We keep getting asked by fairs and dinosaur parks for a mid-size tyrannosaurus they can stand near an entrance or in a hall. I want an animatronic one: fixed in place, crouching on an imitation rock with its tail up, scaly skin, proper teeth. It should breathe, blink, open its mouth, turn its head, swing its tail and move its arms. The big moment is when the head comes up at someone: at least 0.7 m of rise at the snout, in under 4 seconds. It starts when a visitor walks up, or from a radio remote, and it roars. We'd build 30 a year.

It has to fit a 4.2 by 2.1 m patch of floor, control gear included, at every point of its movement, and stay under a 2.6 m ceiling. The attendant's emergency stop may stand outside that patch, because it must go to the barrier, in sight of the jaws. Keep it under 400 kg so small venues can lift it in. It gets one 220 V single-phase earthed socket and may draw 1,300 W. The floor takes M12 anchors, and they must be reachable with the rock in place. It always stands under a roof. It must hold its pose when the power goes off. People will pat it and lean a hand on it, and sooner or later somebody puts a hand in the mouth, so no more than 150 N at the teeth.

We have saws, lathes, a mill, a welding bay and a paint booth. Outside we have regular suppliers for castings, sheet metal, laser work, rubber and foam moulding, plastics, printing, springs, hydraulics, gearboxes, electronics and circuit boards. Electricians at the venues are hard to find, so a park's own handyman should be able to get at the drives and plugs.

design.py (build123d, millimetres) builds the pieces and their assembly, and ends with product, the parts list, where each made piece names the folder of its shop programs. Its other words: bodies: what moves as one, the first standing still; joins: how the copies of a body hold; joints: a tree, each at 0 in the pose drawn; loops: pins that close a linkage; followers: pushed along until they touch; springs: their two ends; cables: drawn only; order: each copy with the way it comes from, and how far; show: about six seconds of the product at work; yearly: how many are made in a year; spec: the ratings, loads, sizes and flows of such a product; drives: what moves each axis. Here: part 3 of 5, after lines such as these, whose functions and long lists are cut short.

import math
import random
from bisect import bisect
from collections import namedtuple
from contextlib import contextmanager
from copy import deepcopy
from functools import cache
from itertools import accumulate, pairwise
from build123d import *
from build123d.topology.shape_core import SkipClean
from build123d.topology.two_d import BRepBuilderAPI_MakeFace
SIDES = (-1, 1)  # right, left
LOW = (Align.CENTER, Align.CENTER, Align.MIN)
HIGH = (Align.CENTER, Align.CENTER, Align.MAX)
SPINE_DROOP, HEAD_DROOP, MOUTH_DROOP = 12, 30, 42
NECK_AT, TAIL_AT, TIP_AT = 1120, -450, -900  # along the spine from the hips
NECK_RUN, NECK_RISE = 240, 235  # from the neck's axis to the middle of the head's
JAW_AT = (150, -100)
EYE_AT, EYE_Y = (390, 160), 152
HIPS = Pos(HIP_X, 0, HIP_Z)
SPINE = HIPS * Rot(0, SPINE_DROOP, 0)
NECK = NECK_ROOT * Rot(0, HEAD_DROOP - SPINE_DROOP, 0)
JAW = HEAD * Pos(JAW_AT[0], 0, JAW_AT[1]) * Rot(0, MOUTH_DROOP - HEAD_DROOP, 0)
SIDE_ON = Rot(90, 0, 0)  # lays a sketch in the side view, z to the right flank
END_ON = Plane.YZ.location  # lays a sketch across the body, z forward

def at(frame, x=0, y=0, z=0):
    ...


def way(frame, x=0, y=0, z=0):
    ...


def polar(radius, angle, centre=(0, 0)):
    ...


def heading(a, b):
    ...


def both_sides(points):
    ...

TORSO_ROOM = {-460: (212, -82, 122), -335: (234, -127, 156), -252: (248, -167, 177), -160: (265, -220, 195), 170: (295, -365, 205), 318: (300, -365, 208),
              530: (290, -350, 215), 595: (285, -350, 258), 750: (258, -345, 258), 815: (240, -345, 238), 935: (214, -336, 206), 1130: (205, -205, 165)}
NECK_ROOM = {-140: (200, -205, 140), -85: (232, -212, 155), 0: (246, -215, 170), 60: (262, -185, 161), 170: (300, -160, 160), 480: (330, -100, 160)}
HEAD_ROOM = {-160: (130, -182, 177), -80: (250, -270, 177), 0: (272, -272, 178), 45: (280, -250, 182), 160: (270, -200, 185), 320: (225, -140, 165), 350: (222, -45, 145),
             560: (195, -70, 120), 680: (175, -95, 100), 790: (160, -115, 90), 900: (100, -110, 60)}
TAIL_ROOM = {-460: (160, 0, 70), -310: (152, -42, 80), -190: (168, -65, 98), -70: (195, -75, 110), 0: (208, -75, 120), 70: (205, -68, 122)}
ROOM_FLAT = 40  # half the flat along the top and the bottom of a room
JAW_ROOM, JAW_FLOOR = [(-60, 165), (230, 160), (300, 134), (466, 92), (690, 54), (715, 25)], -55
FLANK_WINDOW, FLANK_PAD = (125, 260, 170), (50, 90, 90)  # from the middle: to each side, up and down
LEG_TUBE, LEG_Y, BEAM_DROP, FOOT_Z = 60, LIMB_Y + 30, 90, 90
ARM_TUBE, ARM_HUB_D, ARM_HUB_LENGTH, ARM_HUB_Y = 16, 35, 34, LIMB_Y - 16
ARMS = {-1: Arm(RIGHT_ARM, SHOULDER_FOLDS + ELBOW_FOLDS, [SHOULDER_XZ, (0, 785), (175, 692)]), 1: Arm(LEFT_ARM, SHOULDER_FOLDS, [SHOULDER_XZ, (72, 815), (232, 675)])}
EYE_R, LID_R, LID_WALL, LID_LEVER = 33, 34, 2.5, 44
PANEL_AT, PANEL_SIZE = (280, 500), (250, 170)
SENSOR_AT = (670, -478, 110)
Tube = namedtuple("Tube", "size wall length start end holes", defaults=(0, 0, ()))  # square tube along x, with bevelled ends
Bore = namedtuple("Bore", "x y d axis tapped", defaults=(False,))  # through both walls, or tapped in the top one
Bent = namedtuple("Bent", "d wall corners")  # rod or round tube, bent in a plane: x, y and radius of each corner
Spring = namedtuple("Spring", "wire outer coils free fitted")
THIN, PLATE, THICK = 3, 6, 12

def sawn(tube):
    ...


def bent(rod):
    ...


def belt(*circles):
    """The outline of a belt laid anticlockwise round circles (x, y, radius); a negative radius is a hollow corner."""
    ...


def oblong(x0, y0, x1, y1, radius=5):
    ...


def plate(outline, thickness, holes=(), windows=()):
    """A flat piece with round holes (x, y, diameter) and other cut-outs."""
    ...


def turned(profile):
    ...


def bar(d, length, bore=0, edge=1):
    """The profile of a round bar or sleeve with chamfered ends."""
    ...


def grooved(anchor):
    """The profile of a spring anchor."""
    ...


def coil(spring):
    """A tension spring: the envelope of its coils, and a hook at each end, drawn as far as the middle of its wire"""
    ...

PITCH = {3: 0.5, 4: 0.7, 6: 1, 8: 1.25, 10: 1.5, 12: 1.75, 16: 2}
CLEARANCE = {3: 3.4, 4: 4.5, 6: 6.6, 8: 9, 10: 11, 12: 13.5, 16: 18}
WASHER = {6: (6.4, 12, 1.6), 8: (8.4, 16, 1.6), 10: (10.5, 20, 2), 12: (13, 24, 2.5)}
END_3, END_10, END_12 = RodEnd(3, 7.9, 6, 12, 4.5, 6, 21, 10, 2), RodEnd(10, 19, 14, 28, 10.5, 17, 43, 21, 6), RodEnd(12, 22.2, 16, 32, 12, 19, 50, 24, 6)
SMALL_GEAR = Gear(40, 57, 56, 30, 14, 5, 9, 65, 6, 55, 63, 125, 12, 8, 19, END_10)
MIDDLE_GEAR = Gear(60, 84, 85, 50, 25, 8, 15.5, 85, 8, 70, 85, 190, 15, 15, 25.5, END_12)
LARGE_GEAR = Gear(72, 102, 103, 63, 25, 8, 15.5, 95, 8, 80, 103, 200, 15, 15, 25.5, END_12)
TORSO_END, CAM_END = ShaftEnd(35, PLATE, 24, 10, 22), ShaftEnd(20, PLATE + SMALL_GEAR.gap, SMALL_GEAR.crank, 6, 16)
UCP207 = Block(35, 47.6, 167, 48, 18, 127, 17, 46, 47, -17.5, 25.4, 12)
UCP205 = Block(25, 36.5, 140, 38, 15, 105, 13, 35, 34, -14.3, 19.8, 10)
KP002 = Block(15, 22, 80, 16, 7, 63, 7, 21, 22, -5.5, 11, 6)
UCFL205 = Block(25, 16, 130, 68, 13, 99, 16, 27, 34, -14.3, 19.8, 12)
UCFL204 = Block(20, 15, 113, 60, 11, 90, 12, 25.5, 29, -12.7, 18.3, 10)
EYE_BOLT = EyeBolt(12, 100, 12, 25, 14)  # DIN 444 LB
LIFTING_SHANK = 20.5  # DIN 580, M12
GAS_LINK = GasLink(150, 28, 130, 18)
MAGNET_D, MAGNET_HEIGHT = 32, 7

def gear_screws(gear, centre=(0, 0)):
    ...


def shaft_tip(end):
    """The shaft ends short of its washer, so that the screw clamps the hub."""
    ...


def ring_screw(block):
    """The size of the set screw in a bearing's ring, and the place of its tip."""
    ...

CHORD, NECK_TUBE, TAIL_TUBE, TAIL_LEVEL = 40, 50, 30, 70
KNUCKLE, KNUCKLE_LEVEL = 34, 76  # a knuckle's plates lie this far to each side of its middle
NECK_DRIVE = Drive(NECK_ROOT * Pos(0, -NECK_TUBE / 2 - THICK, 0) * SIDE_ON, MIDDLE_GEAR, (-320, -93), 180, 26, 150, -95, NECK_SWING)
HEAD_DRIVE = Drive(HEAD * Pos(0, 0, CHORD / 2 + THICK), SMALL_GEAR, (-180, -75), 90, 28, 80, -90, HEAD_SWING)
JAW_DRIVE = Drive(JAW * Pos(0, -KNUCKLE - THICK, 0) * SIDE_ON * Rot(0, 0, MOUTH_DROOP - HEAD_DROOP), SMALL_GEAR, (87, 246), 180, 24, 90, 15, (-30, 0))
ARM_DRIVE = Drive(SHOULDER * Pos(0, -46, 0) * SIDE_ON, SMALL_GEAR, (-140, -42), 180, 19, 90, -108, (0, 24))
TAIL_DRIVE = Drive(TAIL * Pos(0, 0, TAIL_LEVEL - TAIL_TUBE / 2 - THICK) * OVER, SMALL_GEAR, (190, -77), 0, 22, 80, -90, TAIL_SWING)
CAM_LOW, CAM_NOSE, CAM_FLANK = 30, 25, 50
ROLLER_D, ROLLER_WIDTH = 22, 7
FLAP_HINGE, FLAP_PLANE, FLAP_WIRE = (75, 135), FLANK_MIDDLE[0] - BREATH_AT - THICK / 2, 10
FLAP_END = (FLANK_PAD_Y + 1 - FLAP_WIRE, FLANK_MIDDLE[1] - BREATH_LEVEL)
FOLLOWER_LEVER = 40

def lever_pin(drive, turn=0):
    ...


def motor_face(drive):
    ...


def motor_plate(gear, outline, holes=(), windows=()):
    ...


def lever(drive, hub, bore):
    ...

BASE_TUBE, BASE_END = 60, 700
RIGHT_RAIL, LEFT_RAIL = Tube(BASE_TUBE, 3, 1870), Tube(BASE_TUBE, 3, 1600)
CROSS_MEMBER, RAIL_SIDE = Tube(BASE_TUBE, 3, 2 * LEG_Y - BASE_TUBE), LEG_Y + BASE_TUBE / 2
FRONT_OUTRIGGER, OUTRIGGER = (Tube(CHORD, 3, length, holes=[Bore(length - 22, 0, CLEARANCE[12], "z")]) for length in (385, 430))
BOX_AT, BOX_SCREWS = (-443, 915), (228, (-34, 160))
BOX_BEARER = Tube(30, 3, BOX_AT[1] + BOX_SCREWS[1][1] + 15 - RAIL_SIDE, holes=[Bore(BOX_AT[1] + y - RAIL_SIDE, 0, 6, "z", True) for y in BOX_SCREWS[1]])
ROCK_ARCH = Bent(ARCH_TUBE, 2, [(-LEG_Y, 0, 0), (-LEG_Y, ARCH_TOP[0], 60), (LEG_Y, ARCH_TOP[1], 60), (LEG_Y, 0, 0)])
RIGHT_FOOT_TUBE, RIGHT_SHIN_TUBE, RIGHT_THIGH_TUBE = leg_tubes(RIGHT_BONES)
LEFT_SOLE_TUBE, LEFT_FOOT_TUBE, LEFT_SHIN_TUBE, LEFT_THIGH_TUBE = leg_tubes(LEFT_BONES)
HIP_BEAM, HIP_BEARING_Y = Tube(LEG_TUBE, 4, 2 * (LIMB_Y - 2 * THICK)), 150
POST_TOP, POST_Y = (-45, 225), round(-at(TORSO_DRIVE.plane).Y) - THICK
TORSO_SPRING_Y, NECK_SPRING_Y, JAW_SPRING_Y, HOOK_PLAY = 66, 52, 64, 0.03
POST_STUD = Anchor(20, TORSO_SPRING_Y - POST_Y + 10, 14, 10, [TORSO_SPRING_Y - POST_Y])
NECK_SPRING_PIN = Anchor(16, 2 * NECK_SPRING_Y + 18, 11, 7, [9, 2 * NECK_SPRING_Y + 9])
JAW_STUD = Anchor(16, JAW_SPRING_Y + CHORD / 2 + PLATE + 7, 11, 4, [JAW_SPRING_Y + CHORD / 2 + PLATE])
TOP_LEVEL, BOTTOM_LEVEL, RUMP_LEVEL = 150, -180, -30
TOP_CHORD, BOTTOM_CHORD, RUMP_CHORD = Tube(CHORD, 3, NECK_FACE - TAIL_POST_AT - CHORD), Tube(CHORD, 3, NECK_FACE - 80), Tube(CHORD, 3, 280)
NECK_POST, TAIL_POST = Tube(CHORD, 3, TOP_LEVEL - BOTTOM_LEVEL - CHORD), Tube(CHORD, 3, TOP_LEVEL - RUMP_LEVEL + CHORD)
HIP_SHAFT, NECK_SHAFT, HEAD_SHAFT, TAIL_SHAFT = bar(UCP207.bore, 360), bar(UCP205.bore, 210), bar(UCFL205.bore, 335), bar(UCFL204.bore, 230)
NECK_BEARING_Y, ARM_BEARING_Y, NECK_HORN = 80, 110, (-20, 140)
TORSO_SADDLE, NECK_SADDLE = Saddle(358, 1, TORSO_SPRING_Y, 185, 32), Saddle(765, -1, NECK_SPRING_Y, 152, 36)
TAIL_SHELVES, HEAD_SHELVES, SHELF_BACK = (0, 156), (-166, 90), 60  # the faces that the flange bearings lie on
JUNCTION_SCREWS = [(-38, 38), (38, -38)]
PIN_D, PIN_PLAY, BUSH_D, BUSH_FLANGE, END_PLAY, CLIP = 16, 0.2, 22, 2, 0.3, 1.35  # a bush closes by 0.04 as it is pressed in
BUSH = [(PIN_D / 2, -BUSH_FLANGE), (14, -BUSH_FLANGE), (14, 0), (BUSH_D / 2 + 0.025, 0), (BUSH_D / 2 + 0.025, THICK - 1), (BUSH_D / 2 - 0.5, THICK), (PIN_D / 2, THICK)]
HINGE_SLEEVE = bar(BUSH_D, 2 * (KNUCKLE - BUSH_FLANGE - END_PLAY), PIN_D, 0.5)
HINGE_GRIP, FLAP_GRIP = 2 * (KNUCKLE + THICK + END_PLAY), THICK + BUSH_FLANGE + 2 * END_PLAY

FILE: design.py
def clipped_end(grip):
    """A pin's running length, the groove for its DIN 6799 clip, and its end."""
    r = (PIN_D - PIN_PLAY) / 2
    return [(r, 0), (r, grip), (6, grip), (6, grip + CLIP), (r, grip + CLIP), (r, grip + 4), (r - 1, grip + 5), (0, grip + 5)]


HINGE_PIN = [(0, -4), (11, -4), (11, 0), *clipped_end(HINGE_GRIP)]
FLAP_SHOULDER = FLAP_PLANE - PLATE - BUSH_FLANGE - END_PLAY
FLAP_PIN = [(0, -FLAP_SHOULDER - 10), (PIN_D / 2, -FLAP_SHOULDER - 10), (PIN_D / 2, -FLAP_SHOULDER), (11, -FLAP_SHOULDER), (11, 0), *clipped_end(FLAP_GRIP)]
FLAP_RING = Bent(FLAP_WIRE, 0, [(x, y, r) for y, x, r in both_sides([(FLANK_PAD[1] - FLAP_WIRE / 2, 0.5, 0)] + [
    (end * (FLANK_PAD[1] - FLAP_WIRE / 2), FLANK_PAD[0] - FLAP_WIRE / 2, 30) for end in (1, -1)])])
ROLLER_AT = (CAM_LOW + ROLLER_D / 2, 0)


def make_flap_rocker():
    """Its finger runs down behind the ring, and is welded to it at the top and the bottom."""
    (x, y), reach = FLAP_END, FLANK_PAD[1]
    outline = belt((*ROLLER_AT, 12), (88, 84, -12), (x - 42, y + reach - 14, -20), (x - 6, y - reach, 6), (x - 12, y + reach, 12), (*FLAP_HINGE, 23))
    return plate(outline, THICK, [(*FLAP_HINGE, BUSH_D), (*ROLLER_AT, 8)])


# ---------------------------------------------------------------- neck, skull, jaw, tail and arms
NECK_BEAM = Tube(NECK_TUBE, 5, NECK_RUN - SHELF_BACK + NECK_TUBE / 2, holes=[Bore(NECK_TUBE / 2, 0, UCP205.bore, "y")])
HEAD_POST = Tube(NECK_TUBE, 3, NECK_RISE - NECK_TUBE / 2 + HEAD_SHELVES[1] + 10)
OVERHANG = 28  # of a beam behind the shaft that passes through it
SKULL_BEAM = Tube(CHORD, 2, 838, holes=[Bore(OVERHANG, 0, UCFL205.bore, "z")])
JAW_BEAM = Tube(CHORD, 2, JAW_AT[0] + 2 * OVERHANG, holes=[Bore(OVERHANG, 0, UCFL205.bore, "z"), Bore(OVERHANG + JAW_AT[0], 0, BUSH_D, "y")])
TAIL_BEAM = Tube(TAIL_TUBE, 2, TAIL_AT - TIP_AT + OVERHANG + 18, holes=[Bore(OVERHANG, 0, UCFL204.bore, "z"), Bore(OVERHANG + TAIL_AT - TIP_AT, 0, BUSH_D, "z")])
BOW = 16
SNOUT_END = SKULL_BEAM.length - OVERHANG + BOW / 2
SNOUT_BOW = Bent(BOW, 1.5, both_sides([(30, 150, 0), (330, 130, 48), (SNOUT_END, 62, 48)]))
JAW_BOW = Bent(BOW, 1.5, both_sides([(70, KNUCKLE + THICK + BOW / 2, 0), (200, KNUCKLE + THICK + BOW / 2, 32), (300, 118, 32), (680, 44, 32)]))
JAW_PIN = lever_pin(JAW_DRIVE, MOUTH_DROOP - HEAD_DROOP)
JAW_STUD_AT, SLEEVE_D, SPRING_SLEEVE = (62, 6), 16, 26
TIP_CORE = Bent(12, 0, [(-34, 70, 0), (-75, 104, 60), (-165, 203, 60), (-282, 358, 60), (-345, 510, 0)])
TIP_WEB = (-52, -28)
ARM_SEAT_D, ARM_SEAT_PLAY, ARM_PIN_D, ARM_PIN_AT = 14, 0.05, 5, 22  # each hub stops on a shoulder, and is pinned across
ARM_HUB = bar(ARM_HUB_D, ARM_HUB_LENGTH, ARM_SEAT_D)
ARM_SHAFT_END = [(KP002.bore / 2, ARM_HUB_Y), *((r, ARM_HUB_Y + z) for r, z in [((ARM_SEAT_D - ARM_SEAT_PLAY) / 2, 0), *bar(ARM_SEAT_D - ARM_SEAT_PLAY, ARM_HUB_LENGTH - 2)[3:]])]


def arm_core(bones):
    start = polar(ARM_HUB_D / 2, heading(*bones[:2]), bones[0])
    return Bent(ARM_TUBE, 1.5, [(x - bones[0][0], z - bones[0][1], 32) for x, z in (start, *bones[1:])])


RIGHT_ARM_TUBE, LEFT_ARM_TUBE = (arm_core(ARMS[side].bones) for side in SIDES)


def make_neck_lever():
    pin = lever_pin(NECK_DRIVE, HEAD_DROOP - SPINE_DROOP)
    return plate(belt((0, 0, 27), (*pin, 18), (86, -42, -20), (110, -12, 8), (110, 12, 8)), THICK, [(0, 0, UCP205.bore + 0.3), (*pin, END_12.d)])


def make_neck_horn():
    return plate(belt((-17, NECK_TUBE / 2 + 3, 3), (47, NECK_TUBE / 2 + 3, 3), (*NECK_HORN, 20)), THICK, [(*NECK_HORN, NECK_SPRING_PIN.d + 0.3)])


def make_head_motor_plate():
    front = -SHELF_BACK - NECK_TUBE - HEAD_DRIVE.centre[0]
    return motor_plate(SMALL_GEAR, belt((-32, -32, 10), (32, -32, 10), (front - 3, 40, 3), (front - 3, 97, 3), (-32, 32, 10)))


def make_head_lever():
    return lever(HEAD_DRIVE, 25, UCFL205.bore)


def make_tail_lever():
    return lever(TAIL_DRIVE, 22, UCFL204.bore)


def make_arm_lever():
    return lever(ARM_DRIVE, 19, KP002.bore)


def make_jaw_motor_plate():
    low = -JAW_AT[1] - JAW_DRIVE.centre[1] - 5
    return motor_plate(SMALL_GEAR, belt((-40, low, 5), (60, low, 5), (*JAW_STUD_AT, 16), (32, 35, 10), (-35, 35, 10)), [(*JAW_STUD_AT, JAW_STUD.d + 0.3), (10, -82, 64)])


def make_jaw_knuckle():
    level = JAW_FLOOR + BOW / 2
    return plate(belt((0, 0, 23), (60, level, 7), (150, level, 7), (*JAW_PIN, 15)), THICK, [(0, 0, BUSH_D), (*JAW_PIN, END_10.d), (75, -8, 40)])


def make_tip_knuckle():
    return plate(belt((0, 0, 23), (0, FOLLOWER_LEVER, 15), (TIP_WEB[0] + 5, 12, 5), (TIP_WEB[0] + 5, -5, 5)), THICK, [(0, 0, BUSH_D), (0, FOLLOWER_LEVER, END_10.d)])


def make_tip_web():
    return plate(oblong(TIP_WEB[0], -KNUCKLE, TIP_WEB[1], KNUCKLE, 1), PLATE)


def make_arm_shaft():
    blank = turned(both_sides(ARM_SHAFT_END[::-1]))
    with BuildPart() as part:
        add(blank)
        with Locations(*(Pos(0, 0, side * (ARM_HUB_Y + ARM_PIN_AT)) * END_ON for side in SIDES)):
            Hole(ARM_PIN_D / 2)
    return part.part


def make_arm_hub():
    blank = turned(ARM_HUB)
    with BuildPart() as part:
        add(blank)
        with Locations(Pos(0, 0, ARM_PIN_AT) * END_ON):
            Hole(ARM_PIN_D / 2)
    return part.part


# ---------------------------------------------------------------- hoops, which press 1 mm into the foam, and stringers
def hoop_shape(size, d):
    top, bottom, half = size
    return top + 1 - d / 2, bottom - 1 + d / 2, half + 1 - d / 2, half - min(ROOM_FLAT, 0.38 * half) + 1 - d / 2


def half_hoop(size, d, beam, low_foot, high_foot=None):
    """Half a hoop, whose legs lie on the side of the beams."""
    (top, bottom, half, radius), leg = hoop_shape(size, d), beam / 2 + d / 2
    upper = [(0.5, top, 0)] if high_foot is None else [(leg, high_foot, 0), (leg, top, 1.25 * d)]
    return Bent(d, 0, [*upper, (half, top, radius), (half, bottom, radius), (leg, bottom, 1.25 * d), (leg, low_foot, 0)])


def arch_hoop(size, d, gap):
    """An arch whose feet turn in and lie on the skull's bow and beam."""
    (top, _, half, radius), foot = hoop_shape(size, d), CHORD / 2 + d / 2
    right = [(gap, foot, 0), (half, foot, 1.5 * d), (half, top, radius)]
    return Bent(d, 0, [*right, *((-x, y, r) for x, y, r in reversed(right))])


def stringer(stations, level, d):
    """A rod along the inside of the hoops at one level."""
    def line(slopes):
        corners = []
        for (station, size), slope in zip(stations.items(), slopes):
            top, bottom, half, radius = hoop_shape(size, d)
            above = max(level - top + radius, bottom + radius - level, 0)
            apart = d * math.sqrt(1 + slope ** 2 * (1 - (above / (radius - d)) ** 2))
            corners.append((station, half - radius + math.sqrt((radius - apart) ** 2 - above ** 2), 1.5 * d))
        return corners

    rough = line([0] * len(stations))
    corners = line([(b[1] - a[1]) / (b[0] - a[0]) for a, b in zip([rough[0], *rough], [*rough[1:], rough[-1]])])
    return Bent(d, 0, [(*polar(12, heading(corners[1], corners[0]), corners[0]), 0), *corners[1:-1], (*polar(12, heading(*corners[-2:]), corners[-1]), 0)])


TORSO_STATIONS, TAIL_STATIONS, HEAD_STATIONS, NECK_STATION = (-335, -252, 170, 318, 530, 815, 935), (-70, -190, -310), (45, 160, 320, 560, 680, 790), 60
TORSO_HOOPS = [half_hoop(TORSO_ROOM[s], 8, CHORD, (RUMP_LEVEL if s < 0 else BOTTOM_LEVEL) + 14, TOP_LEVEL - 4) for s in TORSO_STATIONS]
MOTOR_BAY = TORSO_STATIONS[3]  # this hoop has no left half: the large gearmotors go in there
KEEPERS = (TORSO_STATIONS[2], 0), (TORSO_STATIONS[5], 180)
TAIL_HOOPS = [half_hoop(TAIL_ROOM[s], 6, TAIL_TUBE, TAIL_LEVEL + 10) for s in TAIL_STATIONS]
OPEN_ARCHES = {160: 125}  # its feet pass the jaw's motor
HEAD_HOOPS = [arch_hoop(HEAD_ROOM[s], 6, OPEN_ARCHES.get(s, 6)) for s in HEAD_STATIONS]
NECK_HOOP = half_hoop(NECK_ROOM[NECK_STATION], 8, 24, -47.1, 8.1)
UPPER_LEVEL, LOWER_LEVEL, TAIL_STRINGER_LEVEL = 125, -215, 20
UPPER_STRINGER = stringer({s: TORSO_ROOM[s] for s in TORSO_STATIONS[2:]}, UPPER_LEVEL, 8)
LOWER_STRINGER = stringer({s: TORSO_ROOM[s] for s in TORSO_STATIONS[2:-1]}, LOWER_LEVEL, 8)
TAIL_STRINGER = stringer({s: TAIL_ROOM[s] for s in TAIL_STATIONS}, TAIL_STRINGER_LEVEL, 6)

# ---------------------------------------------------------------- eyes
EYE_FLAT, EYE_PIN, STALK_WAY, STALK_HALF, STALK_SCREWS = 30.5, 4, 215, 15, (48, 66)
LID_EDGE, LID_BACK, LID_LUG, LID_SWING = 38, 178, 174, 60
LUG_HALF, SERVO_DROP, HORN_PINS = 3, 80, (LID_LUG, 230)
SERVO_SCREWS = [(x * 22, y * 12) for x in SIDES for y in SIDES]


def make_eyeball():
    """It looks along +x; the lid's pin lies along z."""
    with BuildPart() as part:
        Sphere(EYE_R)
        Box(3 * EYE_R, 3 * EYE_R, 2 * EYE_FLAT, mode=Mode.INTERSECT)
        with Locations(Rot(0, 0, STALK_WAY)):
            Box(STALK_SCREWS[1] + 8, 14, 2 * STALK_HALF, align=(Align.MIN, Align.CENTER, Align.CENTER))
        Hole(EYE_PIN / 2)
        with Locations(*(polar(r, STALK_WAY) for r in STALK_SCREWS)):
            Hole(1.65)
    return part.part


def make_eyelid():
    with BuildPart() as part:
        Sphere(LID_R + LID_WALL, arc_size3=LID_BACK - LID_EDGE, rotation=(0, 0, LID_EDGE), align=None)
        with BuildSketch():
            with Locations(polar(LID_LEVER - 5, LID_LUG)):
                SlotOverall(19, 9, rotation=LID_LUG)
            with Locations(polar(LID_LEVER, LID_LUG)):
                Circle(1.6, mode=Mode.SUBTRACT)
        extrude(amount=LUG_HALF, both=True)
        Sphere(LID_R, mode=Mode.SUBTRACT)
        with Locations(*((0, 0, end * (EYE_FLAT + 3.3)) for end in SIDES)):
            Cylinder(6, 6)
        Box(200, 200, 2 * LID_R + 3, mode=Mode.INTERSECT)
        Hole(EYE_PIN / 2 + 0.15)
    return part.part


def make_eye_plate():
    screws = [polar(r, STALK_WAY, (EYE_Y, 0)) for r in STALK_SCREWS]
    foot = CHORD / 2 - EYE_AT[1] + 2
    holes = [(0, -SERVO_DROP, 14), *((x, y - SERVO_DROP, CLEARANCE[3]) for x, y in SERVO_SCREWS), *((side * x, y, CLEARANCE[4]) for x, y in screws for side in SIDES)]
    return plate(belt((-22, foot, 2), (22, foot, 2), (*screws[0], 11), (-screws[0][0], screws[0][1], 11)), THIN, holes)


def make_eyelid_horn():
    with BuildSketch() as flatted:
        Circle(3.05)
        Rectangle(7, 4.1, mode=Mode.INTERSECT)
    pins = [polar(LID_LEVER, angle) for angle in HORN_PINS]
    return plate(belt((0, 0, 9), (*pins[0], 5), (*pins[1], 5)), THIN, [(*pin, 3) for pin in pins], [flatted.sketch])


def make_eyelid_servo():
    with BuildPart() as part:
        Box(54, 34, 26, align=HIGH)
        with Locations((12, 0, -26)):
            Cylinder(12.5, 32, align=HIGH)
        Cylinder(4.55, 3, align=HIGH, mode=Mode.SUBTRACT)
        with Locations((0, 0, -3)):
            Cylinder(8.05, 18, align=HIGH, mode=Mode.SUBTRACT)
        with Locations(*SERVO_SCREWS):
            Cylinder(1.5, 8, align=HIGH, mode=Mode.SUBTRACT)
    return part.part


def make_eyelid_servo_shaft():
    with BuildPart() as part:
        with BuildSketch(Plane.XY.offset(THIN + STALK_HALF)):
            Circle(3)
            Rectangle(7, 4, mode=Mode.INTERSECT)
        extrude(amount=THIN - 0.3)
        with Locations((0, 0, -3.05)):
            Cylinder(8, 17.9, align=HIGH)
            Cylinder(4.5, THIN + STALK_HALF + 3.05, align=LOW)
        with Locations((0, 0, 2 * THIN + STALK_HALF)):
            Cylinder(1.5, 11, align=HIGH, mode=Mode.SUBTRACT)
    return part.part


# ---------------------------------------------------------------- control box, panel and sensor
SHEET, BOX_SIZE, LID_DROP = 1.5, (520, 360, 90), 22
BOX_LIFT, LID_GAP = 6, 0.8
BOX = Pos(*BOX_AT, PLATE + BOX_BEARER.size + BOX_LIFT + SHEET)
Unit = namedtuple("Unit", "size screws")
RAIL_CLIP = [(0, 7.5), (17.5, 7.5), (17.5, 6.5), (17, 6.5), (17.5, 3)]  # half the foot that snaps onto an EN 60715 rail
SUPPLY = Unit((295, 127, 41), [(x * 120, y * 45) for x in SIDES for y in SIDES])
MOTOR_DRIVE = Unit((75, 120, 40), [(-25, -48), (25, 48)])
TERMINALS = Unit((140, 40, 42), [(-60, 0), (60, 0)])
FUSE_BLOCK = Unit((70, 110, 36), [(-22, -42), (22, 42)])
RECEIVER = Unit((56, 40, 20), [(-20, 0), (20, 0)])
SUPPLY_AT, DRIVES_AT, TERMINALS_AT, FUSES_AT, RECEIVER_AT = (95, -108), ((-105, -108), (-200, -108)), (-135, 20), (10, 115), (95, 154)
BOX_UNITS = [("Power supply", SUPPLY, SUPPLY_AT), ("Terminal block", TERMINALS, TERMINALS_AT), ("Fuse block", FUSE_BLOCK, FUSES_AT), ("Radio receiver", RECEIVER, RECEIVER_AT),
             *(("Motor drive", MOTOR_DRIVE, spot) for spot in DRIVES_AT)]
RAIL_AT, EARTH_AT, BOARD_AT = (-160, 115), (-236, 62), (148, 70)
RAIL_LENGTH, RAIL_SCREWS = 150, (-66, 66)
ON_RAIL = {"Earth terminal": -210, "Breaker": -188, "Fuse terminal": -166, "Contactor": -135}
BOARD_SIZE, BOARD_LIFT = (190, 120, 1.6), 8 - SHEET
BOARD_SCREWS = [(x, y * 55) for x in (-90, 0, 90) for y in SIDES]
INLET_PLUG, INLET_PITCH = (-84, -5), 5.08  # MSTB 2,5: two contacts a pole, each for 2.5 mm2 and 12 A
MOTOR_PLUGS = {axis: (-62 + 26 * k, -44) for k, axis in enumerate(("head", "jaw", "tail", "arms", "breathing"))}
SOUND_PLUG = (68, -44)
SIGNAL_PLUGS = {name: (86, 40 - 14 * k) for k, name in enumerate(("radio", "sensor", "park", "servo", "neck", "torso"))}
# In the box's walls: the way that the wall faces, the place along it, and the thread
GLANDS = {"harness": (180, -20, 25), "stop": (180, -60, 16), "mains": (180, -150, 16), "sensor": (0, -30, 16), "sound": (0, -2, 16)}
RESET_AT, AERIAL_AT, FAN_AT = (90, 60, 22), (0, 145, 16), (90, -170, 57)
GLAND_Z = 38
FAN = Unit((60, 60, 25), [(x * 25, y * 25) for x in SIDES for y in SIDES])
FAN_GUARD = 6
LID_SCREWS, LID_SCREW_Z = (-100, 100), BOX_SIZE[2] - 12
PANEL = Pos(*PANEL_AT, PLATE + PANEL_SIZE[1] / 2) * Rot(0, 0, 180) * SIDE_ON
SPEAKER_SCREWS = [polar(69, a) for a in (45, 135, 225, 315)]
MAINS_PLUG_AT = (-780, 1420)
# The emergency stop stands on a post of its own, at the end of 5 m of cable: the attendant sets it at the barrier, in sight of the jaws
STOP_POST_AT, STOP_POST, STOP_FOOT_D = (-462, 1330), Tube(20, 2, 800), 240
STOP_STATION, STOP_LEAD_AT = Unit((68, 68, 53), [(-24, -24), (24, 24)]), 17
STOP = Pos(*STOP_POST_AT, PLATE + STOP_POST.length + THIN)
PANEL_STAY = Tube(CHORD, 2, PANEL_AT[1] - LEG_Y - BASE_TUBE / 2)


def shifted(points, by):
    return [(x + by[0], y + by[1]) for x, y in points]


UNIT_SCREWS = [spot for _, unit, centre in BOX_UNITS for spot in shifted(unit.screws, centre)]
BOX_FEET = [(x * BOX_SCREWS[0], y) for x in SIDES for y in BOX_SCREWS[1]]
# A pan: outside sizes, holes in its floor, and holes in its walls (way the wall faces, place along it, height, diameter)
Pan = namedtuple("Pan", "size floor_holes wall_holes")
CONTROL_BOX = Pan(BOX_SIZE, [*((*p, CLEARANCE[4]) for p in (*UNIT_SCREWS, EARTH_AT, *((RAIL_AT[0] + x, RAIL_AT[1]) for x in RAIL_SCREWS))),
                             *((*p, CLEARANCE[6]) for p in BOX_FEET), *((*p, 4.2) for p in shifted(BOARD_SCREWS, BOARD_AT))],
                  [*((wall, along, GLAND_Z, d + 0.4) for wall, along, d in (*GLANDS.values(), RESET_AT, AERIAL_AT, FAN_AT)),
                   *((FAN_AT[0], *spot, CLEARANCE[4]) for spot in shifted(FAN.screws, (FAN_AT[1], GLAND_Z))), *((wall, x, LID_SCREW_Z, 3.3) for wall in (0, 180) for x in LID_SCREWS),
                   *((wall, along + 12 * k, z, 7) for wall, along, count in ((0, -156, 9), (270, -228, 15)) for k in range(count) for z in (24, 36, 48, 60))])
BOX_LID = Pan((BOX_SIZE[0] + 2 * SHEET + 0.4, BOX_SIZE[1] + 2 * SHEET + 1, LID_DROP), [],
              [(wall, x, BOX_SIZE[2] + SHEET + LID_GAP - LID_SCREW_Z, 5) for wall in (0, 180) for x in LID_SCREWS])
PAN_CORNER = 2 * SHEET + 0.5  # each wall stops this far short of the corner


def pan_walls(size):
    """Each wall: the way it faces, its distance from the middle, and its half length."""
    return [(wall, size[wall % 180 // 90] / 2, size[1 - wall % 180 // 90] / 2 - PAN_CORNER) for wall in (0, 180, 90, 270)]


def folded(pan):
    with BuildPart() as part:
        Box(pan.size[0] - 4 * SHEET, pan.size[1] - 4 * SHEET, SHEET, align=LOW)
        for wall, out, half in pan_walls(pan.size):
            with BuildSketch(Plane(Rot(0, 0, wall) * SIDE_ON)):
                with Locations((out - 2 * SHEET, 2 * SHEET)):
                    Circle(2 * SHEET)
                    Circle(SHEET, mode=Mode.SUBTRACT)
                    Rectangle(2 * SHEET, 2 * SHEET, align=(Align.MIN, Align.MAX), mode=Mode.INTERSECT)
                with Locations((out, 2 * SHEET)):
                    Rectangle(SHEET, pan.size[2] - 2 * SHEET, align=(Align.MAX, Align.MIN))
            extrude(amount=half, both=True)
        holes = [(Rot(0, 0, wall) * Pos(out, along, height) * Rot(0, 90, 0), d) for wall, out, _ in pan_walls(pan.size) for side, along, height, d in pan.wall_holes if side == wall]
        holes += [(Pos(x, y), d) for x, y, d in pan.floor_holes]
        for size in sorted({d for _, d in holes}):
            with Locations(*(place for place, d in holes if d == size)):
                Cylinder(size / 2, 4 * SHEET, mode=Mode.SUBTRACT)
    return part.part

def cased(unit):
    """A bought unit with M4 holes in its underside."""
    with BuildPart() as part:
        Box(*unit.size, align=LOW)
        with Locations(*unit.screws):
            Cylinder(2, 9, align=LOW, mode=Mode.SUBTRACT)
    return part.part


def make_din_rail():
    with BuildPart() as part:  # EN 60715, 35 x 7.5
        with BuildSketch(Plane.YZ):
            Polygon((13.5, 0), (13.5, 6.5), (17.5, 6.5), (17.5, 7.5), (12.5, 7.5), (12.5, 1), (0, 1), (0, 0), align=None)
            mirror(about=Plane.YZ)
        extrude(amount=RAIL_LENGTH / 2, both=True)
        with Locations(*((x, 0) for x in RAIL_SCREWS)):
            Hole(CLEARANCE[4] / 2)
    return part.part


def rail_terminal():
    with BuildPart() as part:
        with BuildSketch(Plane.YZ):
            Polygon(*RAIL_CLIP, (28, 3), (28, 38), (18, 46), (0, 46), align=None)
            mirror(about=Plane.YZ)
        extrude(amount=4, both=True)
    return part.part


def rail_module(modules):
    with BuildPart() as part:  # DIN 43880
        with BuildSketch(Plane.YZ):
            Polygon(*RAIL_CLIP, (42, 3), (42, 50), (22, 50), (22, 72), (0, 72), align=None)
            mirror(about=Plane.YZ)
        extrude(amount=9 * modules, both=True)
    return part.part


def gland(thread, bore):
    return turned([(bore / 2, -8), (thread / 2, -8), (thread / 2, 0), (0.66 * thread, 0), (0.66 * thread, 20), (0.48 * thread, 25), (bore / 2, 25)])


def make_show_board():
    length, width, thickness = BOARD_SIZE
    with BuildPart() as part:
        Box(length, width, thickness, align=LOW)
        with Locations(*BOARD_SCREWS):
            Hole(1.6)
    return part.part


def make_service_panel():
    x, y = (v / 2 for v in PANEL_SIZE)
    grille = [polar(r, 360 * k / count) for r, count in ((0, 1), (16, 6), (32, 12), (48, 18)) for k in range(count)]
    return plate(oblong(-x + 2, -y, x - 2, y), THIN, [*((*p, 10) for p in grille), *((*p, CLEARANCE[4]) for p in SPEAKER_SCREWS)])


def make_sensor_plate():
    return plate(oblong(-CHORD / 2, PLATE + CHORD - SENSOR_AT[2], CHORD / 2, 22, 3), THIN, [(0, 0, 22.4)])


def make_stop_post_foot():
    return plate(Circle(STOP_FOOT_D / 2), PLATE)


def make_stop_post_top():
    half = STOP_STATION.size[0] / 2
    return plate(oblong(-half, -half, half, half), THIN, [(STOP_LEAD_AT, 0, 10), *((*spot, CLEARANCE[4]) for spot in STOP_STATION.screws)])


def make_stop_button():
    case, mushroom = cased(STOP_STATION), panel_unit(40, 30)
    with BuildPart() as part:
        add(case)
        with Locations((0, 0, STOP_STATION.size[2])):
            add(mushroom)
    return part.part


def make_fan():
    case = cased(FAN)
    with BuildPart() as part:
        add(case)
        with BuildSketch():
            Circle(FAN_AT[2] / 2)
            Circle(13, mode=Mode.SUBTRACT)
            with PolarLocations(0, 2, 45, 180):
                Rectangle(FAN.size[0], 3, mode=Mode.SUBTRACT)
        extrude(amount=FAN.size[2], mode=Mode.SUBTRACT)
    return part.part


def make_fan_filter():
    half = FAN.size[0] / 2
    slots = [oblong(-reach, y - 3, reach, y + 3, 2) for y, reach in zip(range(-24, 25, 8), (15, 23, 27, 27, 27, 23, 15))]
    return plate(oblong(-half, -half, half, half, 3), FAN_GUARD, [(*spot, CLEARANCE[4]) for spot in FAN.screws], slots)


def make_aerial():
    return turned([(0, -8), (8, -8), (8, 0), (11, 0), (11, 10), (5, 16), (4, 80), (0, 82)])


def make_loudspeaker():
    basket = turned([(0, -18), (0, -58), (36, -58), (36, -36), (58, -8), (76, -8), (76, 0), (56, 0), (15, -18)])
    with BuildPart() as part:
        add(basket)
        with Locations(*SPEAKER_SCREWS):
            Hole(2)
    return part.part


def panel_unit(head_d, head_height):
    """A button or sensor for a 22 mm panel hole."""
    return turned([(0, -40), (11, -40), (11, 0), (14, 0), (14, head_height / 2), (head_d / 2, head_height / 2), (head_d / 2 - 3, head_height), (0, head_height)])


def make_mains_plug():
    body = turned([(0, 0), (6, 0), (8, 22), (18, 32), (18, 52), (0, 52)])
    with BuildPart() as part:  # GB 1002, three blades
        add(body)
        with BuildSketch(Plane.XY.offset(52)):
            with PolarLocations(9, 3):
                Rectangle(6.4, 1.5)
        extrude(amount=18)
    return part.part


def make_remote_control():
    with BuildPart() as part:
        with BuildSketch():
            RectangleRounded(110, 36, 9)
        extrude(amount=15)
        fillet(part.edges().group_by(Axis.Z)[-1], 3)
        with Locations((-12, 0, 15)):
            with GridLocations(18, 0, 4, 1):
                Cylinder(5, 1.5, align=LOW)
    return part.part


# ---------------------------------------------------------------- balance springs
# Those of torso and neck are hooked on slack, with the joint raised, and are then drawn up by their eye bolts.
TORSO_WIRE, NECK_WIRE, JAW_WIRE = 9, 6, 3
TORSO_COIL, NECK_COIL, JAW_COIL = 63, 44, 25


def on_pin(d, wire):
    """How far the middle of a hook's wire lies behind the middle of its pin."""
    return (d + wire) / 2 + HOOK_PLAY


def in_eye(outer, wire):
    """The same for an eye bolt, on the two rims of whose bore the hook bears."""
    inside = outer / 2 - wire
    return on_pin(-EYE_BOLT.bore, wire) + inside - math.sqrt(inside ** 2 - (EYE_BOLT.width / 2 + 1.5) ** 2)


def spring_ends(a, behind_a, b, behind_b):
    along = (b - a).normalized()
    return a - along * behind_a, b + along * behind_b


def tensioner(size, side):
    """The eye of a saddle's bolt; z points to its nuts."""
    return SPINE * Pos(size.station - size.facing * size.stand_off, side * size.y, size.level) * Rot(0, 90 * size.facing, 0)


TORSO_SPRING_ENDS = [spring_ends(at(HIPS, POST_TOP[0], s * TORSO_SPRING_Y, POST_TOP[1]), on_pin(POST_STUD.seat_d, TORSO_WIRE),
                                 at(tensioner(TORSO_SADDLE, s)), in_eye(TORSO_COIL, TORSO_WIRE)) for s in SIDES]
NECK_SPRING_ENDS = [spring_ends(at(tensioner(NECK_SADDLE, s)), in_eye(NECK_COIL, NECK_WIRE),
                                at(NECK, NECK_HORN[0], s * NECK_SPRING_Y, NECK_HORN[1]), on_pin(NECK_SPRING_PIN.seat_d, NECK_WIRE)) for s in SIDES]
JAW_SPRING_ENDS = [spring_ends(at(motor_face(JAW_DRIVE), *JAW_STUD_AT, -JAW_SPRING_Y - CHORD / 2), on_pin(JAW_STUD.seat_d, JAW_WIRE),
                               at(JAW, JAW_PIN[0], JAW_SPRING_Y, JAW_PIN[1]), on_pin(SLEEVE_D, JAW_WIRE))]
TORSO_SPRING = Spring(TORSO_WIRE, TORSO_COIL, 25, 342, math.dist(*TORSO_SPRING_ENDS[0]))
NECK_SPRING = Spring(NECK_WIRE, NECK_COIL, 32, 274, math.dist(*NECK_SPRING_ENDS[0]))
JAW_SPRING = Spring(JAW_WIRE, JAW_COIL, 41, 170, math.dist(*JAW_SPRING_ENDS[0]))


# ---------------------------------------------------------------- pieces that are one length of stock, or one profile
def make_right_rail():
    return sawn(RIGHT_RAIL)


def make_left_rail():
    return sawn(LEFT_RAIL)


def make_cross_member():
    return sawn(CROSS_MEMBER)


def make_outrigger():
    return sawn(OUTRIGGER)


def make_front_outrigger():
    return sawn(FRONT_OUTRIGGER)


def make_box_bearer():
    return sawn(BOX_BEARER)


def make_stop_post():
    return sawn(STOP_POST)


def make_panel_stay():
    return sawn(PANEL_STAY)


def make_right_foot_tube():
    return sawn(RIGHT_FOOT_TUBE)


def make_right_shin_tube():
    return sawn(RIGHT_SHIN_TUBE)


def make_right_thigh_tube():
    return sawn(RIGHT_THIGH_TUBE)


def make_left_sole_tube():
    return sawn(LEFT_SOLE_TUBE)


def make_left_foot_tube():
    return sawn(LEFT_FOOT_TUBE)


def make_left_shin_tube():
    return sawn(LEFT_SHIN_TUBE)


def make_left_thigh_tube():
    return sawn(LEFT_THIGH_TUBE)


def make_hip_beam():
    return sawn(HIP_BEAM)


def make_top_chord():
    return sawn(TOP_CHORD)


def make_bottom_chord():
    return sawn(BOTTOM_CHORD)


def make_rump_chord():
    return sawn(RUMP_CHORD)


def make_neck_post():
    return sawn(NECK_POST)


def make_tail_post():
    return sawn(TAIL_POST)


def make_neck_beam():
    return sawn(NECK_BEAM)


def make_head_post():
    return sawn(HEAD_POST)


def make_skull_beam():
    return sawn(SKULL_BEAM)


def make_jaw_beam():
    return sawn(JAW_BEAM)


def make_tail_beam():
    return sawn(TAIL_BEAM)


def make_rock_arch():
    return bent(ROCK_ARCH)


def make_snout_bow():
    return bent(SNOUT_BOW)


def make_jaw_bow():
    return bent(JAW_BOW)


def make_tip_core():
    return bent(TIP_CORE)


def make_right_arm_tube():
    return bent(RIGHT_ARM_TUBE)


def make_left_arm_tube():
    return bent(LEFT_ARM_TUBE)


def make_flap_ring():
    return bent(FLAP_RING)


def make_neck_hoop():
    return bent(NECK_HOOP)


def make_upper_stringer():
    return bent(UPPER_STRINGER)


def make_lower_stringer():
    return bent(LOWER_STRINGER)


def make_tail_stringer():
    return bent(TAIL_STRINGER)


def make_torso_hoop_1():
    return bent(TORSO_HOOPS[0])


def make_torso_hoop_2():
    return bent(TORSO_HOOPS[1])


def make_torso_hoop_3():
    return bent(TORSO_HOOPS[2])


def make_torso_hoop_4():
    return bent(TORSO_HOOPS[3])


def make_torso_hoop_5():
    return bent(TORSO_HOOPS[4])


def make_torso_hoop_6():
    return bent(TORSO_HOOPS[5])


def make_torso_hoop_7():
    return bent(TORSO_HOOPS[6])


def make_tail_hoop_1():
    return bent(TAIL_HOOPS[0])


def make_tail_hoop_2():
    return bent(TAIL_HOOPS[1])


def make_tail_hoop_3():
    return bent(TAIL_HOOPS[2])


def make_head_hoop_1():
    return bent(HEAD_HOOPS[0])


def make_head_hoop_2():
    return bent(HEAD_HOOPS[1])


def make_head_hoop_3():
    return bent(HEAD_HOOPS[2])


def make_head_hoop_4():
    return bent(HEAD_HOOPS[3])


def make_head_hoop_5():
    return bent(HEAD_HOOPS[4])


def make_head_hoop_6():
    return bent(HEAD_HOOPS[5])


def make_hip_shaft():
    return turned(HIP_SHAFT)


def make_neck_shaft():
    return turned(NECK_SHAFT)


def make_head_shaft():
    return turned(HEAD_SHAFT)


def make_tail_shaft():
    return turned(TAIL_SHAFT)


def make_post_stud():
    return turned(grooved(POST_STUD))


def make_neck_spring_pin():
    return turned(grooved(NECK_SPRING_PIN))


def make_jaw_stud():
    return turned(grooved(JAW_STUD))


def make_hinge_sleeve():
    return turned(HINGE_SLEEVE)


def make_flap_pin():
    return turned(FLAP_PIN)


def make_hinge_pin():
    return turned(HINGE_PIN)


def make_bush():
    return turned(BUSH)


def make_torso_spring():
    return coil(TORSO_SPRING)


def make_neck_spring():
    return coil(NECK_SPRING)


def make_jaw_spring():
    return coil(JAW_SPRING)


def make_control_box():
    return folded(CONTROL_BOX)


def make_box_lid():
    return folded(BOX_LID)


# ---------------------------------------------------------------- the list of pieces
STEEL, STRONG_STEEL = "mild steel S235", "structural steel S355"
HIDE, ROCK_COLOUR, FLESH, FRAME_PAINT = "#8f7752 plastic", "#9a8f63 plastic", "#8a2c1e plastic", "#4a4f55 paint"
PIECES = {}


def made(material, finish, *names):
    PIECES.update({name: {"folder": name.lower().replace(" ", "_"), "material": material, "finish": finish} for name in names})


def tapped(d, starts, depth):
    return [{"male": False, "d": d, "pitch": PITCH[d], "from": Vector(start), "to": Vector(start) + Vector(depth)} for start in starts]


def male(d, start, end):
    return {"male": True, "d": d, "pitch": PITCH[d], "from": [0, 0, start], "to": [0, 0, end]}


def bought(name, sold_as, grams, finish="zinc steel", material="steel", threads=()):
    PIECES[name] = {"bought": sold_as, "grams": grams, "finish": finish, "material": material, **({"threads": threads} if threads else {})}


made("foam", HIDE, "Right tip skin", "Left tip skin", "Right tail skin", "Left tail skin", "Right torso skin", "Left torso skin", "Right neck skin", "Left neck skin",
     "Right head skin", "Left head skin", "Right jaw skin", "Left jaw skin", "Right leg outer skin", "Left leg outer skin", "Right leg inner skin", "Left leg inner skin",
     "Right arm outer skin", "Left arm outer skin", "Right arm inner skin", "Left arm inner skin", "Right hatch skin", "Left hatch skin", "Toes", "Digit")
made("foam", ROCK_COLOUR, "Front rock", "Rear rock", "Stone")
made("foam", FLESH, "Palate", "Mouth floor", "Tongue")
made("PA12", "#ead9a8 plastic", "Large tooth", "Middle tooth", "Small tooth")
made("PA12", "#3f322b plastic", "Foot claw", "Small claw")
made("PA12", "#e6d81e plastic", "Eyeball")
made("PA12", HIDE, "Eyelid")
made(STRONG_STEEL, FRAME_PAINT, "Right rail", "Left rail", "Cross member", "Outrigger", "Front outrigger", "Box bearer", "Panel stay", "Right foot tube", "Right shin tube",
     "Right thigh tube", "Left sole tube", "Left foot tube", "Left shin tube", "Left thigh tube", "Hip beam", "Top chord", "Bottom chord", "Rump chord", "Neck post",
     "Tail post", "Neck beam", "Head post", "Skull beam", "Jaw beam", "Tail beam")
made(STRONG_STEEL, FRAME_PAINT, "Anchor plate", "Outrigger gusset", "Leg flange", "Hip flange", "Bearing seat", "Torque arm", "Spring post", "Hip cheek", "Torso motor plate",
     "Neck motor plate", "Arm motor plate", "Tail motor plate", "Head motor plate", "Jaw motor plate", "Breathing plate", "Neck bearing plate", "Shoulder plate",
     "Junction plate", "Tail shelf", "Head shelf", "Follower lug", "Flap rocker", "Neck lever", "Neck horn", "Head lever", "Tail lever", "Arm lever", "Jaw knuckle",
     "Tip knuckle", "Tip web", "Eye plate", "Service panel", "Sensor plate", "Torso saddle", "Neck saddle", "Hatch keeper")
made(STEEL, "black paint", "Stop post", "Stop post foot", "Stop post top")
made("plywood", "plywood", "Rock deck")
made(STRONG_STEEL, FRAME_PAINT, "Hip shaft", "Neck shaft", "Head shaft", "Tail shaft", "Post stud", "Neck spring pin", "Jaw stud", "Hinge sleeve",
     "Flap pin", "Arm shaft", "Arm hub")
made(STEEL, FRAME_PAINT, "Rock arch", "Snout bow", "Jaw bow", "Tip core", "Right arm tube", "Left arm tube", "Flap ring", "Neck hoop", "Upper stringer", "Lower stringer",
     "Tail stringer", "Torso hoop 1", "Torso hoop 2", "Torso hoop 3", "Torso hoop 4", "Torso hoop 5", "Torso hoop 6", "Torso hoop 7", "Tail hoop 1", "Tail hoop 2",
     "Tail hoop 3", "Head hoop 1", "Head hoop 2", "Head hoop 3", "Head hoop 4", "Head hoop 5", "Head hoop 6")
made(STRONG_STEEL, "zinc steel", "Torso crank", "Neck crank", "Head crank", "Jaw crank", "Arm crank", "Tail crank", "Breathing cam", "Eyelid horn")
made("steel C45", "zinc steel", "Hinge pin")
made("phosphor bronze", "bronze", "Bush")
made("spring steel", "blackened steel", "Torso spring", "Neck spring", "Jaw spring")
made("galvanised steel DX51D", "zinc steel", "Control box", "Box lid")
made("FR4", "purple", "Show board")
GEARMOTORS = {
    "Torso": (LARGE_GEAR, "400 W 300:1, 170 N m", 11500), "Neck": (MIDDLE_GEAR, "200 W 200:1, 64 N m", 6500), "Yaw": (SMALL_GEAR, "60 W 150:1, 14 N m", 2400),
    "Jaw": (SMALL_GEAR, "60 W 80:1, 8 N m", 2300), "Arm": (SMALL_GEAR, "40 W 100:1, 6 N m", 2100), "Breathing": (SMALL_GEAR, "40 W 400:1, 14 N m", 2200),
}
END_SCREWED = {"Torso": TORSO_END, "Breathing": CAM_END}
for use, (gear, rating, grams) in GEARMOTORS.items():
    sold_as = f"worm gear motor 24 V DC {rating}, self-locking, self-parking, suppressed with chokes and capacitors"
    bought(f"{use} gearmotor", sold_as, grams, "#3d6fa8 paint", "aluminium", tapped(gear.screw, gear_screws(gear), (0, 0, -2 * gear.screw)))
    bought(f"{use} gearmotor shaft", sold_as, round(grams / 10))
for use, shaft_end in END_SCREWED.items():
    PIECES[f"{use} gearmotor shaft"]["threads"] = tapped(shaft_end.screw, [(0, 0, shaft_tip(shaft_end))], (0, 0, -shaft_end.depth))
bought("Large washer M6", "large plain washer ISO 7093-1 M6, 300 HV", 3)
bought("Large washer M10", "large plain washer ISO 7093-1 M10, 300 HV", 12)
for size, grams in ((END_3, 6), (END_10, 64), (END_12, 96)):
    sold_as = f"rod end bearing SI{size.d}T/K, female M{size.d}"
    bought(f"Rod end M{size.d}", sold_as, grams, threads=tapped(size.d, [(size.reach, 0, 0)], (-size.depth, 0, 0)))
    bought(f"Rod end ball M{size.d}", sold_as, grams / 4, "chrome")
    bought(f"Spacer M{size.d}", f"spacer sleeve for M{size.d}, {size.spacer} long", round(0.01 * size.d ** 2 * size.spacer, 1))
BEARINGS = {"Hip bearing": (UCP207, "pillow block bearing UCP207", 1300), "Neck bearing": (UCP205, "pillow block bearing UCP205", 680),
            "Arm bearing": (KP002, "pillow block bearing KP002", 90), "Head bearing": (UCFL205, "flange bearing UCFL205", 520), "Tail bearing": (UCFL204, "flange bearing UCFL204", 380)}
for name, (block, sold_as, grams) in BEARINGS.items():
    thread, tip = ring_screw(block)
    bought(name, sold_as + ", sealed", grams, "#2f6b45 paint", "cast iron")
    bought(name + " ring", sold_as + ", sealed", grams / 5, "chrome", threads=tapped(thread, [tip.position], (0, (block.ring_d - block.bore) / 2, 0)))
SERVO = "geared servo motor 24 V 5 W 100:1, 1 N m, with potentiometer"
bought("Eyelid servo", SERVO, 160, "black plastic", "zinc", tapped(3, SERVO_SCREWS, (0, 0, -8)))
bought("Eyelid servo shaft", SERVO, 20, threads=tapped(3, [(0, 0, 2 * THIN + STALK_HALF - 0.3)], (0, 0, -10.7)))
JUNCTION_BOX = Unit((100, 100, 50), JUNCTION_SCREWS)
for name, unit, sold_as, grams, finish, material in (
        ("Power supply", SUPPLY, "enclosed power supply 220 V to 24 V 80 A 1920 W, fan-cooled", 1950, "aluminium", "aluminium"),
        ("Motor drive", MOTOR_DRIVE, "DC motor driver 24 V 40 A with soft start and fuse", 320, "#d8cdb4 plastic", "aluminium"),
        ("Terminal block", TERMINALS, "plug-in terminal block, 40 ways in two tiers, 40 A, keyed", 220, "green plastic", "PA6 V0"),
        ("Fuse block", FUSE_BLOCK, "blade fuse block 32 V 100 A with negative bus, fuses 30 A, 20 A, 25 A and 1 A", 200, "black plastic", "PC V0"),
        ("Radio receiver", RECEIVER, "radio receiver 433 MHz 24 V, learning code, with data output", 40, "black plastic", "ABS V0"),
        ("Junction box", JUNCTION_BOX, "junction box IP65 with eight keyed sockets", 300, "grey plastic", "PC V0")):
    bought(name, sold_as, grams, finish, material, tapped(4, unit.screws, (0, 0, 9)))
bought("Box foot", f"spacer sleeve for M6, {BOX_LIFT} long", 8)
bought("Spring sleeve", f"spacer sleeve for M10, {SPRING_SLEEVE} long", 35)
bought("DIN rail", f"DIN rail 35 x 7.5, {RAIL_LENGTH} long", 50)
bought("Breaker", "residual-current circuit breaker 230 V 10 A 30 mA, two poles, with rail clip", 200, "white plastic", "PA6 V0")
bought("Earth terminal", "earth terminal block 4 mm2, with rail clip", 25, "green plastic", "PA6 V0")
bought("Fuse terminal", "fuse terminal block with fuse 2 A, with rail clip", 25, "grey plastic", "PA6 V0")
bought("Contactor", "contactor 100 A at 24 V DC, coil 24 V with suppressor, one auxiliary make contact, with rail clip", 360, "white plastic", "PA6 V0")
bought("Fan", "fan 60 x 60 x 25, 24 V 2 W", 60, "black plastic", "PBT-GF30", tapped(4, FAN.screws, (0, 0, 9)))
bought("Fan filter", "finger guard 60 mm with filter mat", 15, "black plastic", "ABS")
bought("Stop button", "latching emergency stop button 40 mm in an IP65 station, 24 V", 190, "red plastic", "PC", tapped(4, STOP_STATION.screws, (0, 0, 9)))
bought("Loudspeaker", "weatherproof loudspeaker 130 mm 4 ohm 30 W with amplifier and sound player 24 V", 750, "black plastic", "steel", tapped(4, SPEAKER_SCREWS, (0, 0, -8)))
for name, sold_as, finish, thread, length in (("Aerial", "stub aerial 433 MHz, bulkhead M16", "black plastic", 16, 8), ("Reset button", "push button 22 mm, 24 V", "blue plastic", 22, 40),
                                              ("Infrared sensor", "passive infrared sensor 24 V, M22", "black plastic", 22, 40), ("Gland M25", "cable gland M25", "black plastic", 25, 8)):
    bought(name, sold_as, 40, finish, "PA6", [{"male": True, "d": thread, "pitch": 1.5, "from": [0, 0, 0], "to": [0, 0, -length]}])
for thread in (16, 22, 25):
    bought(f"Ring nut M{thread}", f"lock nut M{thread} x 1.5", 3, "black plastic", "PA6", [{"male": False, "d": thread, "pitch": 1.5, "from": [0, 0, 0], "to": [0, 0, 5]}])
bought("Eye bolt", f"eye bolt DIN 444 LB M12 x {EYE_BOLT.length}, 8.8", 110, threads=[male(12, EYE_BOLT.length, EYE_BOLT.eye_d / 2)])
bought("Lifting eye", "lifting eye bolt DIN 580 M12, 340 kg", 180, threads=[male(12, 0, -LIFTING_SHANK)])
GAS_SPRING = "gas traction spring 28/10, stroke 50, 150 N, ends M10"
bought("Jaw link", GAS_SPRING, 260, "black paint", threads=[male(10, 0, -GAS_LINK.stud)])
bought("Jaw link rod", GAS_SPRING, 90, "chrome", threads=[male(10, GAS_LINK.length, GAS_LINK.length + GAS_LINK.stud)])
bought("Pot magnet", f"ferrite pot magnet {MAGNET_D} x {MAGNET_HEIGHT}, 80 N", 30)
bought("Mains plug", "earthed mains plug 250 V 10 A", 45, "black plastic", "PVC")
bought("Remote control", "radio remote control, four keys", 60, "black plastic", "ASA")
STANDARD = {"Flange bolt": "ISO4017 M16x50", "E-clip": "DIN6799 12", "Cam roller": "BEARING 608", "Eye pin": "ISO2338 4x70", "Gland M16": "GLAND M16",
            "Arm pin": f"ISO2338 {ARM_PIN_D}x{ARM_HUB_D}", "Standoff": "STANDOFF M3x8", "Tapping screw": "TAPPING 4.2x13", "Button screw M10x20": "ISO7380 M10x20"}
NORMS = {"Screw": "ISO4762", "Bolt": "ISO4017", "Nut": "ISO4032", "Set screw": "ISO4026", "Lock nut": "ISO10511", "Thin nut": "ISO4035", "Washer": "ISO7089", "Threaded rod": "ROD"}

# ---------------------------------------------------------------- putting it together
COPIES, BODIES, JOINS, JOINTS, LOOPS, SPRINGS, DRIVES, ORDER = {}, {"base": []}, [], [], [], [], [], []
BENCHES = [ORDER]
UP, LEFT = Vector(0, 0, 1), Vector(0, 1, 0)


def way_in(come, travel):
    """One straight move, or a list of moves from the place outward."""
    return {"path": come} if isinstance(come, list) else {"from": come, "travel": travel}


def put(piece, body, place, come=None, travel=400, with_last=False, **joins):
    """Adds a copy that comes in along its own z, or from the way given, and joins it to the copies named."""
    if piece not in PIECES:
        kind, _, size = piece.rpartition(" ")
        PIECES[piece] = {"bought": STANDARD.get(piece) or f"{NORMS[kind]} {size}"}
    COPIES.setdefault(piece, []).append(place)
    name = f"{piece}-{len(COPIES[piece])}"
    BODIES.setdefault(body, []).append(name)
    JOINS.extend([name, other, kind] for kind, others in joins.items() for other in ([others] if isinstance(others, str) else others))
    if with_last:
        BENCHES[-1][-1]["put"].append(name)
    else:
        BENCHES[-1].append({"put": [name], **way_in(way(place, z=1) if come is None else come, travel)} if BENCHES[-1] else {"put": [name]})
    return name


@contextmanager
def aside(group, come, travel=600, **more):
    """What is put meanwhile is built on a bench, and then goes in as one."""
    BENCHES.append([])
    yield
    steps = BENCHES.pop()
    BENCHES[-1] += [{"group": group, "steps": steps}, {"put": ["@" + group], **way_in(come, travel), **more}]


def hinge(name, on, moves, frame, **more):
    JOINTS.append({"name": name, "type": "hinge", "on": on, "moves": moves, "at": frame.position, "axis": way(frame, z=1), **more})


def centred(profile):
    return Pos(0, 0, -profile[-1][1] / 2)


def fit_rod(name, size, start, end, come=None, sprung=False):
    """A threaded rod, or a gas traction spring, with two rod ends, between two pins (body, face that the spacer stands on, length of the screw).
    The screws are set with thread locker; those of M12, which hold the figure up, have a washer that the rod end can't pass."""
    normal, a, b = way(start[1], z=1), start[1].position, end[1].position
    rod, washer = f"{name} rod", WASHER[12][2] * (size == END_12)
    length = 5 * round(((b - a).length - 2 * size.reach + 1.5 * size.depth) / 5)
    eyes = [Plane(p + normal * (size.spacer + size.width / 2), x_dir=q - p, z_dir=normal).location for p, q in ((a, b), (b, a))]
    for body, face, _ in (start, end):
        put(f"Spacer M{size.d}", body, face, travel=size.width)
    with aside(rod, come or normal, 30):
        if sprung:
            shoulder = eyes[1] * Pos(((b - a).length - GAS_LINK.length) / 2, 0, 0) * Rot(0, 90, 0)
            put("Jaw link", rod, shoulder)
            put("Jaw link rod", rod, shoulder, with_last=True)
        else:
            put(f"Threaded rod M{size.d}x{length}", rod, eyes[0] * Pos(((b - a).length + length) / 2, 0, 0) * Rot(0, 90, 0))
        for eye, (body, _, _) in zip(eyes, (start, end)):
            put(f"Thin nut M{size.d}", rod, eye * Pos(size.reach, 0, 0) * Rot(0, 90, 30), way(eye, x=-1), 40)
            put(f"Rod end M{size.d}", rod, eye, way(eye, x=-1), 40)
            put(f"Rod end ball M{size.d}", body, eye, with_last=True)
    for body, face, screw_length in (start, end):
        if washer:
            put("Washer M12", body, face * Pos(0, 0, size.spacer + size.width), travel=10)
        put(f"Screw M{size.d}x{screw_length}", body, face * Pos(0, 0, size.spacer + size.width + washer), travel=screw_length + 5)
    hinge(rod + " pin", start[0], rod, eyes[0])
    LOOPS.append({"between": [rod, end[0]], "at": eyes[1].position, "axis": normal})
